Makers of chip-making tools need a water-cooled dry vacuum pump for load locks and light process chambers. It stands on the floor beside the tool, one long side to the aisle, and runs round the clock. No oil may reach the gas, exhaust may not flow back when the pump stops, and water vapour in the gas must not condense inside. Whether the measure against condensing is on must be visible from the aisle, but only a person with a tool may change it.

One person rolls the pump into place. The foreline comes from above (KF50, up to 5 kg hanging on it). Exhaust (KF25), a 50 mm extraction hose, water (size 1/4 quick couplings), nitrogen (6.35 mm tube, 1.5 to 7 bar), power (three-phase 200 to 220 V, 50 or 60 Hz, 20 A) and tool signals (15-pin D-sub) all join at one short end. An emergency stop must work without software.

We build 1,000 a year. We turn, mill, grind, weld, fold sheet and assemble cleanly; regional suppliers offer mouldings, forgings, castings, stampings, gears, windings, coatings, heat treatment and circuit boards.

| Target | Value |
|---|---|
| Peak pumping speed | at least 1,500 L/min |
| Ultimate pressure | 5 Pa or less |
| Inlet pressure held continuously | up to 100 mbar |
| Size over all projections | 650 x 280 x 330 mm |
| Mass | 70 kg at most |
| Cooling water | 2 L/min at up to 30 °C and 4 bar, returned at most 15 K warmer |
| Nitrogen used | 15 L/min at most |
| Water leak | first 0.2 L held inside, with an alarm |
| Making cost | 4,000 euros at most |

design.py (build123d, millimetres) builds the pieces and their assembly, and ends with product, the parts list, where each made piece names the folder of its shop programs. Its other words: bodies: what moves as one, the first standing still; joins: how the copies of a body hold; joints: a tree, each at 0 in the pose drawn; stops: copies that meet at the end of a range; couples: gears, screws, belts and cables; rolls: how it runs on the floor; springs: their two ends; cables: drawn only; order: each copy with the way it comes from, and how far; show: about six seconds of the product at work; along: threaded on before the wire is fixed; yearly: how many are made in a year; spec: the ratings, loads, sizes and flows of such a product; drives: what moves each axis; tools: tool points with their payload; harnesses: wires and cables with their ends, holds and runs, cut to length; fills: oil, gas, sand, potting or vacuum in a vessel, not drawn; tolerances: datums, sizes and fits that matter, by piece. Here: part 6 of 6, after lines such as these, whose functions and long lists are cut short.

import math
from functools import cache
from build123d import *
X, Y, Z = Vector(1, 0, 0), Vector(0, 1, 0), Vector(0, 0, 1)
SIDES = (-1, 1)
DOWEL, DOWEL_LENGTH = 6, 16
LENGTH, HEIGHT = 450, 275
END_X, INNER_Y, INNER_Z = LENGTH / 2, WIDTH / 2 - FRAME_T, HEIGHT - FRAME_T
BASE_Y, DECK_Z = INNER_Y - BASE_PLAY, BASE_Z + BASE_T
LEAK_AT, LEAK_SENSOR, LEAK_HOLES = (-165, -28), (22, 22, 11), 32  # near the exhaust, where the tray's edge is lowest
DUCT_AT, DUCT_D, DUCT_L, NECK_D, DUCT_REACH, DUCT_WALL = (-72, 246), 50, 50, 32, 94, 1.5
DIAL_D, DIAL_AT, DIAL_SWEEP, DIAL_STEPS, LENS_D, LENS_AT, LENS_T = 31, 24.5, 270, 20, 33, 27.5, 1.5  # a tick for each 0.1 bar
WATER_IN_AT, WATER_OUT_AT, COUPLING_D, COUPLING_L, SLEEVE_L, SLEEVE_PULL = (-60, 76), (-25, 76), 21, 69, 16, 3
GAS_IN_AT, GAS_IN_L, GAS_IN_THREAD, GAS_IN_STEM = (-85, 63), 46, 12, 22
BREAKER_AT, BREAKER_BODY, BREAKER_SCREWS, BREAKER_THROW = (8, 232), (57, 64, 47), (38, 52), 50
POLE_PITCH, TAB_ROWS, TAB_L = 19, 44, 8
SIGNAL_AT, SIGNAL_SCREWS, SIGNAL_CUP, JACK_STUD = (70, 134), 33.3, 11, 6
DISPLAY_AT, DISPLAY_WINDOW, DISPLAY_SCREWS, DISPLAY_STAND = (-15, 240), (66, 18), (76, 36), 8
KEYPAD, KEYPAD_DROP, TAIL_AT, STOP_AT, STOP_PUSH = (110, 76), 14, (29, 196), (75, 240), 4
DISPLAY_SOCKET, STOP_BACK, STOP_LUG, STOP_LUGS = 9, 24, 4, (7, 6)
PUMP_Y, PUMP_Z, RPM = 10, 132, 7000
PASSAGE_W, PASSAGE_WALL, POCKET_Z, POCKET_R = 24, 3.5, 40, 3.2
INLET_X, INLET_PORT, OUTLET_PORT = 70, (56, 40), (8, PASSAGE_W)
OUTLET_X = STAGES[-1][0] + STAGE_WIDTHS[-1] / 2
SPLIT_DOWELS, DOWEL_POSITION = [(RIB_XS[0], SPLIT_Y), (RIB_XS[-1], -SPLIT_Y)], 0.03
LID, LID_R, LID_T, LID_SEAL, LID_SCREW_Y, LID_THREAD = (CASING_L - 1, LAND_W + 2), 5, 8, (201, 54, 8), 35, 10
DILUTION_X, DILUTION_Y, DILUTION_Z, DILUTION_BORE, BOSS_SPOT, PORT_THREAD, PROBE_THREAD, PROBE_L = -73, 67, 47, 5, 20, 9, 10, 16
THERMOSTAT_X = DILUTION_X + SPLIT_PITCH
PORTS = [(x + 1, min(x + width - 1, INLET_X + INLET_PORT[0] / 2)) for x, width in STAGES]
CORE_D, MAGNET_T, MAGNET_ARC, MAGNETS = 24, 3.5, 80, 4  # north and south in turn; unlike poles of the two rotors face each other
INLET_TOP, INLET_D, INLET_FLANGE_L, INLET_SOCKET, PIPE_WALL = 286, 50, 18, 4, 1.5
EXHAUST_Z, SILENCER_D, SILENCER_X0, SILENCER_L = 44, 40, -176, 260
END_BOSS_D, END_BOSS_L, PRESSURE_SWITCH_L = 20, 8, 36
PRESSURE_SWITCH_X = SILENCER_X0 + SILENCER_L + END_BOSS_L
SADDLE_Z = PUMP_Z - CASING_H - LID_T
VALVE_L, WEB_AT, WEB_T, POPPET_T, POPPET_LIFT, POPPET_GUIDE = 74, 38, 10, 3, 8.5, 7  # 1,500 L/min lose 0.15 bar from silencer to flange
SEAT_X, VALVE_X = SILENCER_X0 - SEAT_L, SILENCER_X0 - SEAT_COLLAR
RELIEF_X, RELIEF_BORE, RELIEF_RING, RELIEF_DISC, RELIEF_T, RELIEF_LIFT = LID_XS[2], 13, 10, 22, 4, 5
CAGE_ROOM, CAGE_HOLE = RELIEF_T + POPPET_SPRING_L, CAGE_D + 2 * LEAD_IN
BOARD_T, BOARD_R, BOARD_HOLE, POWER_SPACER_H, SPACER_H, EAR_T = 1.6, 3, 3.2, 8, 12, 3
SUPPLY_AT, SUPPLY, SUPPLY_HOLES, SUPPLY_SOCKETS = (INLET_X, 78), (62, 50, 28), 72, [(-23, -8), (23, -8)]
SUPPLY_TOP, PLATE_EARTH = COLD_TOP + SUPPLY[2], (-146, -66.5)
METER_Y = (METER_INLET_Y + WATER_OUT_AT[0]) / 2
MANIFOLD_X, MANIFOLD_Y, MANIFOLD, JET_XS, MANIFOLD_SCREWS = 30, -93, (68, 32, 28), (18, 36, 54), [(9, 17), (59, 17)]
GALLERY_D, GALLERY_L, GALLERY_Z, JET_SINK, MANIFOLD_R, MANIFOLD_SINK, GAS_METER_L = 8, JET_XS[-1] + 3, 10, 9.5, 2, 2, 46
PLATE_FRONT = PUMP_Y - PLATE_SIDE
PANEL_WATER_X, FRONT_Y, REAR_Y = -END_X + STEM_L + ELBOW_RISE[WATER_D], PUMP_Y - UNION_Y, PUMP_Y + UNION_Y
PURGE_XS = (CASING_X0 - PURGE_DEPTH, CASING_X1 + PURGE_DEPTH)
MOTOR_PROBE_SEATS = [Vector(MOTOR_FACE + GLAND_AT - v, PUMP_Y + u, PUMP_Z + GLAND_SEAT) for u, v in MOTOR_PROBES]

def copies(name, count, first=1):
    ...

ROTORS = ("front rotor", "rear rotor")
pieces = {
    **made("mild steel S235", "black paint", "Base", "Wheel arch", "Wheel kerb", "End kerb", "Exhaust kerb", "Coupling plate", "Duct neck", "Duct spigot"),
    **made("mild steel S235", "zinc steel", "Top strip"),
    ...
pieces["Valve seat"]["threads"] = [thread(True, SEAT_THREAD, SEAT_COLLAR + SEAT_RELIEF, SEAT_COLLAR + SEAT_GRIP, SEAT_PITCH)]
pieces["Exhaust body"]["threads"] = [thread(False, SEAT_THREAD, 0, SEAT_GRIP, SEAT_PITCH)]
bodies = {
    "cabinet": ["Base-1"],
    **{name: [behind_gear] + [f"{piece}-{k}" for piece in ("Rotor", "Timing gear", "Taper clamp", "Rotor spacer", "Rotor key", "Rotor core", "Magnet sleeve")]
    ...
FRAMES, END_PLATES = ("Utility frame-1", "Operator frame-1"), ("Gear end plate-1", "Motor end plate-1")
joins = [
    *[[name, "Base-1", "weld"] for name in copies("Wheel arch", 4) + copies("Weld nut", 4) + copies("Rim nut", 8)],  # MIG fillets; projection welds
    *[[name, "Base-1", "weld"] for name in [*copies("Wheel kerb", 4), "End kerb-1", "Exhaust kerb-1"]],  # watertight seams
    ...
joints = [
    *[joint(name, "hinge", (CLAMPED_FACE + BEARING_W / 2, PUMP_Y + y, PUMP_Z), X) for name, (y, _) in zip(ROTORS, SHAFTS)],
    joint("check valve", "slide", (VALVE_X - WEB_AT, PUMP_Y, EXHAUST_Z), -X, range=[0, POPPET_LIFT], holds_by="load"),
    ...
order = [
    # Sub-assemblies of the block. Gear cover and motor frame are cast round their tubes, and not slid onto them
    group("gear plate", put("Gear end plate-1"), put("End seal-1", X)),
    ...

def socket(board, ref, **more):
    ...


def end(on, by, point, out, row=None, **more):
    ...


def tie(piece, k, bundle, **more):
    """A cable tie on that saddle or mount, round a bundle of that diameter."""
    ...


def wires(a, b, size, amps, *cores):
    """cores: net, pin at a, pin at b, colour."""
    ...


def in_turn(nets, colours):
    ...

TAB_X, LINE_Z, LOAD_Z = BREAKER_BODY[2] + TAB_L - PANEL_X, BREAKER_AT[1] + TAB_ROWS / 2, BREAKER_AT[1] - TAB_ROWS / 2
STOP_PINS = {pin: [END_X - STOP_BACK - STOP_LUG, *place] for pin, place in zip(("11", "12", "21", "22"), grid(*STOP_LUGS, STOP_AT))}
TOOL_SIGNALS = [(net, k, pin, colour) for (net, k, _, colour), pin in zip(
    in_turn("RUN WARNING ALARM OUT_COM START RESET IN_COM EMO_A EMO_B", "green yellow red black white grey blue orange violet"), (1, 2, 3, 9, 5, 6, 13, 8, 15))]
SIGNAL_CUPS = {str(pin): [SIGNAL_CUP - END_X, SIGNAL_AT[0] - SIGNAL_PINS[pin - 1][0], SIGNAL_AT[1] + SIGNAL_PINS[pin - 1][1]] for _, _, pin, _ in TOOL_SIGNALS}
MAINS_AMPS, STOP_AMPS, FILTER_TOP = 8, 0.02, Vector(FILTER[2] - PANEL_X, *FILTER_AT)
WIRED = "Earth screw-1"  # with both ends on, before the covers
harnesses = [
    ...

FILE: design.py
    {"name": "Control feed", "after": WIRED,
     "ends": {"supply": end("Control supply-1", "JST XH 2", Vector(*SUPPLY_AT, SUPPLY_TOP) + SUPPLY_SOCKETS[1], Z, -Y), "control": socket("Control", "J1")},
     "runs": [["supply", 50, [106, 74, 262], "control"]],
     "wires": wires("supply", "control", "AWG22", 0.6, *in_turn("+24V 0V", "red blue"))},
    {"name": "Drive link", "after": WIRED,
     "ends": {"drive": socket("Power", "J5"), "control": socket("Control", "J2")},
     "runs": [{"via": ["drive", 120, [INLET_X, 46, 256], "control"], "cover": "sleeve"}],
     "wires": wires("drive", "control", "AWG24", 0.02, *in_turn("REPLY 0V ORDER ENABLE", "white blue yellow orange"))},
    {"name": "Signals", "after": WIRED,
     "ends": {"tool": end("Signal socket-1", "solder", (SIGNAL_CUP - END_X, *SIGNAL_AT), X, pins=SIGNAL_CUPS, after="Socket nut-1"),
              "water": end("Water flow sensor-1", "lead", (PANEL_WATER_X - 12, METER_Y - 14, WATER_OUT_AT[1] + 20), Z, Y, pitch=1.1),
              "probe": end("Temperature sensor-1", "lead", (DILUTION_X, PUMP_Y + DILUTION_Y + PROBE_L, PUMP_Z + DILUTION_Z), Y, X, pitch=1.1),
              "thermostat": end("Casing thermostat-1", "lead", (THERMOSTAT_X, PUMP_Y + DILUTION_Y + PROBE_L, PUMP_Z + DILUTION_Z), Y, X, pitch=1.1),
              "trip": end("Breaker body-1", "lead", (TAB_X - 2 * TAB_L, BREAKER_AT[0] + BREAKER_BODY[0] / 2, BREAKER_AT[1] - 10), Y, Z, pitch=2),
              **{ref: socket("Control", ref) for ref in ("J9", "J4", "J6", "J13")}},
     "holds": {**tie("mount", 1, 2.1), **tie("mount", 2, 4.1), **tie("saddle", 1, 4.4), **tie("saddle", 2, 4.7), **tie("saddle", 3, 5), **tie("mount", 3, 5)},
     "runs": [["water", 50, "mount 1", 80, "mount 2"], ["tool", 70, [-196, 86, 138], "mount 2"], {"via": ["mount 2", 120, [-195, 100, 205], "saddle 1"], "cover": "spiral"},
              ["trip", 100, [-175, 65, 222], [-160, 95, 224], "saddle 1"], ["mount 3", 120, [140, 90, 264], "J13"],
              ["probe", 70, [DILUTION_X, 108, 205], "saddle 2"], ["thermostat", 85, [THERMOSTAT_X, 108, 205], "saddle 3"],
              ["saddle 1", 85, "saddle 2", 60, "saddle 3", 80, [33, 97, 250], "mount 3"],
              ["mount 3", 70, "J6"], ["mount 3", 90, [120, 95, 257], "J9"], ["mount 3", 115, [135, 97, 262], "J4"]],
     "wires": wires("J9", "tool", "AWG26", 0.1, *TOOL_SIGNALS) + wires("J4", "water", "AWG26", 0.01, *in_turn("V24 WATER 0V", "brown black blue"))
     + wires("J6", "probe", "AWG26 PTFE", 0.002, *in_turn("HEAT 0V", "white white"))
     + wires("J6", "thermostat", "AWG26 PTFE", STOP_AMPS, ("EXHAUST", 4, 1, "orange"), ("COOL", 5, 2, "orange")) + wires("J13", "trip", "AWG26", 0.2, *in_turn("V24 TRIP", "red grey"))},
    {"name": "Nitrogen flow, exhaust pressure and leak", "after": WIRED,
     "ends": {"sensor": end("Gas flow sensor-1", "lead", (MANIFOLD_X - GAS_METER_L / 2, MANIFOLD_Y + 9, DECK_Z + 20), Y, X, pitch=1.1),
              "switch": end("Exhaust pressure switch-1", "lead", (PRESSURE_SWITCH_X + PRESSURE_SWITCH_L, PUMP_Y, EXHAUST_Z), X, Y, pitch=1.1),
              "leak": end("Leak sensor-1", "lead", (LEAK_AT[0], LEAK_AT[1] - LEAK_SENSOR[1] / 2, DECK_Z + 7), -Y, Z, pitch=1.1),
              **{ref: socket("Control", ref) for ref in ("J5", "J12", "J14")}},
     "holds": {name: hold for k in range(4, 9) for name, hold in tie("mount", k, 4.2 if k < 8 else 2.1).items()},
     "runs": [{"via": ["sensor", 95, [15, -50, 29], "mount 4", 115, "mount 5", 120, [212, -60, 62], "mount 6", 100, "mount 7", 150, [185, -55, 256], "J5"], "cover": "sleeve"},
              ["switch", 85, "mount 5"], {"via": ["mount 7", 150, [180, -52, 254], "J12"], "cover": "sleeve"},
              ["leak", 120, [-140, -52, 25], "mount 8", 130, "mount 4"], {"via": ["mount 7", 150, [175, -52, 252], "J14"], "cover": "sleeve"}],
     "wires": wires("sensor", "J5", "AWG26", 0.04, *in_turn("V24 GAS 0V", "brown black blue"))
     + wires("switch", "J12", "AWG26 PTFE", STOP_AMPS, *in_turn("STOP EXHAUST", "white white"))
     + wires("leak", "J14", "AWG26", 0.015, *in_turn("V24 LEAK 0V", "brown black blue"))},
    {"name": "Motor temperature", "after": WIRED,
     "ends": {"probe": end("Motor temperature sensor-1", "lead", MOTOR_PROBE_SEATS[0] + Z * PROBE_L, Z, X, pitch=1.1),
              "control": socket("Control", "J11")},
     "runs": [{"via": ["probe", 88, [203, -22, 235], [180, -14, 254], "control"], "cover": "twisted"}],
     "wires": wires("control", "probe", "AWG26 PTFE", 0.002, *in_turn("MOTOR_HEAT 0V", "white white"))},
    {"name": "Winding cut-out", "after": WIRED,
     "ends": {"thermostat": end("Winding thermostat-1", "lead", MOTOR_PROBE_SEATS[1] + Z * PROBE_L, Z, X, pitch=1.1), "control": socket("Control", "J15")},
     "runs": [{"via": ["thermostat", 75, [196, 44, 245], "control"], "cover": "twisted"}],
     "wires": wires("control", "thermostat", "AWG26 PTFE", STOP_AMPS, *in_turn("COOL SAFE", "orange orange"))},
    {"name": "Stop", "after": WIRED,
     "ends": {"switch": end("Stop switch-1", "solder", (END_X - STOP_BACK - STOP_LUG, *STOP_AT), -X, pins=STOP_PINS), "control": socket("Control", "J3")},
     "runs": [["switch", 55, [181, 75, 260], "control"]],
     "wires": wires("switch", "control", "AWG24", 0.1, ("V24", 11, 1, "red"), ("STOP", 12, 2, "white"), ("EMO_A", 21, 4, "orange"), ("EMO_B", 22, 5, "violet"))},
    {"name": "Display", "after": WIRED,
     "ends": {"display": end("Display-1", "JST PH 4", (END_X - DISPLAY_STAND - BOARD_T - DISPLAY_SOCKET, *DISPLAY_AT), -X, Y), "control": socket("Control", "J7")},
     "runs": [["display", 60, [182, -4, 257], "control"]],
     "wires": wires("display", "control", "AWG26", 0.04, *in_turn("0V +5V SDA SCL", "blue red white yellow"))},
    {"name": "Keypad tail", "after": "Board screw-1",  # plugged in while the operator end stands off
     "ends": {"keypad": end("Keypad-1", "lead", (END_X, *TAIL_AT), -X, Y), "control": socket("Control", "J8")},
     "runs": [["keypad", 100, [205, TAIL_AT[0], 215], "control"]],
     "cables": [{"kind": "FFC 6-way 1.0 pitch", "from": "keypad", "to": "control", "amps": 0.01}]},
]

EXHAUST_MOUTH, INLET_MOUTH = [VALVE_X - VALVE_L, PUMP_Y, EXHAUST_Z], [INLET_X, PUMP_Y, INLET_TOP]

product = {
    "name": "Water-cooled dry vacuum pump",
    "yearly": 1000,
    "pieces": pieces,
    "bodies": bodies,
    "joins": joins,
    "joints": joints,
    # The split dowels' holes are milled true and reamed in the set-up that cuts the split face, and measured on each half.
    "tolerances": {half: {"features": [{"at": [x, s * y, DOWEL_LENGTH / 4], "size": "H7", "position": DOWEL_POSITION} for x, y in SPLIT_DOWELS]}
                   for half, s in zip(("Lower casing", "Upper casing"), SIDES)},
    # A shut poppet rests on its O-ring, and comes down to the metal only under the full pressure
    "stops": [{"joint": "check valve", "at": 0, "between": ["Poppet-1", "Valve seat-1"]},
              {"joint": "check valve", "at": POPPET_LIFT, "between": ["Poppet-1", "Exhaust body-1"]},
              {"joint": "relief valve", "at": 0, "between": ["Relief poppet-1", "Bottom plate-1"]},
              {"joint": "relief valve", "at": RELIEF_LIFT, "between": ["Relief poppet-1", "Relief cage-1"]}],
    "couples": [{"follows": ROTORS[1], "drive": ROTORS[0], "ratio": -1, "between": ["Timing gear-2", "Timing gear-1"]}],
    "springs": [{"copy": "Poppet spring-1", "from": ["check valve", [SEAT_X - POPPET_T, PUMP_Y, EXHAUST_Z]], "to": ["cabinet", [VALVE_X - WEB_AT, PUMP_Y, EXHAUST_Z]]},
                {"copy": "Poppet spring-2", "from": ["relief valve", [RELIEF_X, PUMP_Y, SADDLE_Z - RELIEF_T]], "to": ["cabinet", [RELIEF_X, PUMP_Y, SADDLE_Z - CAGE_ROOM]]}],
    # One stator turns both magnet rotors, 1.5 kW at 7,000 rpm; the pair's torque stands on the front one
    "drives": [{"joint": ROTORS[0], "by": ["Stator coil-1", "Rotor magnet-1"], "rated": 2, "peak": 3.5, "speed": 6 * RPM, "brake": False}],
    # The inlet flange carries the foreline's bellows and clamp.
    "tools": [{"on": "Inlet flange-1", "at": INLET_MOUTH, "payload_kg": 5}],
    "rolls": {"along": [1, 0, 0], "wheels": [[f"wheel {k}", f"Castor wheel-{k}"] for k in range(1, 5)]},
    "fills": [{"in": "Gear cover-1", "of": "PFPE oil", "litres": 0.03}],
    # Supplies, loads and the cables that reach them:
    #   200 V three-phase, 8 A: mains receptacle, breaker (15 A), filter, rectifier on the power board; 3 x 2.5 mm2
    #   Earth, 2.5 mm2, on unpainted spots: mains receptacle to its own stud; utility end to the cold plate, whose posts earth the block, and to the base;
    #   base to the operator end. The rear cover is earthed by two screws with toothed washers, the front one by four; the filter's case lies on bare steel.
    #   280 V link: rectifier, film capacitors, converter with its choke (2 x AWG14; 7 A at rated torque, 12.25 A at the peak), inverter;
    #   at 16 A the shunt's trip stops both converter and inverter
    #   Motor, 175 V 5.6 A 233 Hz: inverter, through the motor gland, to the stator board and its star of twelve coils; 3 x 1 mm2
    #   24 V 0.6 A: control supply (on the link, fused on the power board, 2 x AWG20) to the control board; isolated serial line between the boards
    #   Inputs of the control board: water flow and leak, nitrogen flow, exhaust pressure, casing and winding temperature, keypad, signal socket; output: display; AWG26, and a flat cable to the keypad
    #   Stop line: stop switch, exhaust pressure switch, casing thermostat and winding thermostat in series. Any of them trips the breaker
    #   (24 V coil, 2 x AWG26) and drops the relay in the gate drivers' supply, both without firmware.
    #   The stop switch's second contact breaks the tool's emergency-off loop on the signal socket
    "cables": [],
    "harnesses": harnesses,
    "order": order,
    "show": [{"move": {"roll": 80, "nitrogen valve": 90}, "seconds": 1},
             {"move": {"nitrogen valve": 0, "regulator": 180, "gauge": DIAL_SWEEP / 2, "breaker": BREAKER_THROW}, "seconds": 1},
             {"move": {ROTORS[0]: 360, "check valve": POPPET_LIFT, "relief valve": RELIEF_LIFT}, "seconds": 1.3},
             {"move": {ROTORS[0]: 1440, "relief valve": 0}, "seconds": 2.2, "steady": True},
             {"move": {"check valve": 0, "breaker": 0}, "seconds": 0.5}],
    "spec": {
        "grams": 60000,
        "size": [LENGTH + DUCT_REACH + 21, None, INLET_TOP],
        "rpm": RPM, "volts": 200, "watts": 1500, "mbar": 0.02, "range_c": [15, 110],
        "mates": [["Inlet flange-1", "KF50 flange", INLET_MOUTH, [0, 0, 1]], ["Exhaust body-1", "KF25 flange", EXHAUST_MOUTH, [-1, 0, 0]]],
        "vacuum": ["Inlet flange-1", "Inlet pipe-1", "Top plate-1", "Bottom plate-1", "Upper casing-1", "Lower casing-1", *END_PLATES,
                   *copies("Seal sleeve", 4), *copies("Rotor magnet", 2 * MAGNETS),
                   *[name for piece in ("Rotor", "Motor can", "Greased bearing outer", "Greased bearing inner", "Wave spring", "Rotor spacer", "Rotor core", "Magnet sleeve")
                     for name in copies(piece, 2)]],
        "wetted": ["Top cooler tube-1", "Cold plate tube-1", "Jacket tube-1", "Water link-1", "Sump tube-1", "Cooler tube-1"],
        "meets": ["N2", "air", "water vapour"],
        "bar": 4,
        "flows": [
            {"of": "water", "bar": 4, "in": [-END_X - 20, *WATER_IN_AT], "out": [-END_X - 20, *WATER_OUT_AT], "bore": 5},
            *[{"of": "nitrogen", "bar": 2, "in": [-END_X - 20, *GAS_IN_AT], "out": [x, PLATE_FRONT + 20, PUMP_Z]} for x in PURGE_XS],
            {"of": "nitrogen", "bar": 2, "in": [-END_X - 20, *GAS_IN_AT], "out": [DILUTION_X, PUMP_Y - DILUTION_Y + 20, PUMP_Z + DILUTION_Z],
             "open": {"nitrogen valve": 0}, "shut": {"nitrogen valve": 90}},
            {"of": "nitrogen", "bar": 0.1, "in": [INLET_X, PUMP_Y, INLET_TOP - 5], "out": [INLET_X, PUMP_Y, PUMP_Z + POCKET_Z]},
            *[{"of": "nitrogen", "bar": 0.1, "in": [sum(a) / 2, PUMP_Y, PUMP_Z - POCKET_Z], "out": [sum(b) / 2, PUMP_Y, PUMP_Z + POCKET_Z], "bore": 6} for a, b in zip(PORTS, PORTS[1:])],
            {"of": "nitrogen", "bar": 0.1, "in": [OUTLET_X, PUMP_Y, SADDLE_Z + LID_T / 2], "out": [EXHAUST_MOUTH[0] + 5, PUMP_Y, EXHAUST_Z],
             "open": {"check valve": POPPET_LIFT}, "shut": {"check valve": 0}},
            {"of": "nitrogen", "bar": 0.3, "in": [RELIEF_X, PUMP_Y, SADDLE_Z + LID_T / 2], "out": [EXHAUST_MOUTH[0] + 5, PUMP_Y, EXHAUST_Z],
             "open": {"relief valve": RELIEF_LIFT, "check valve": POPPET_LIFT}},
        ],
    },
}
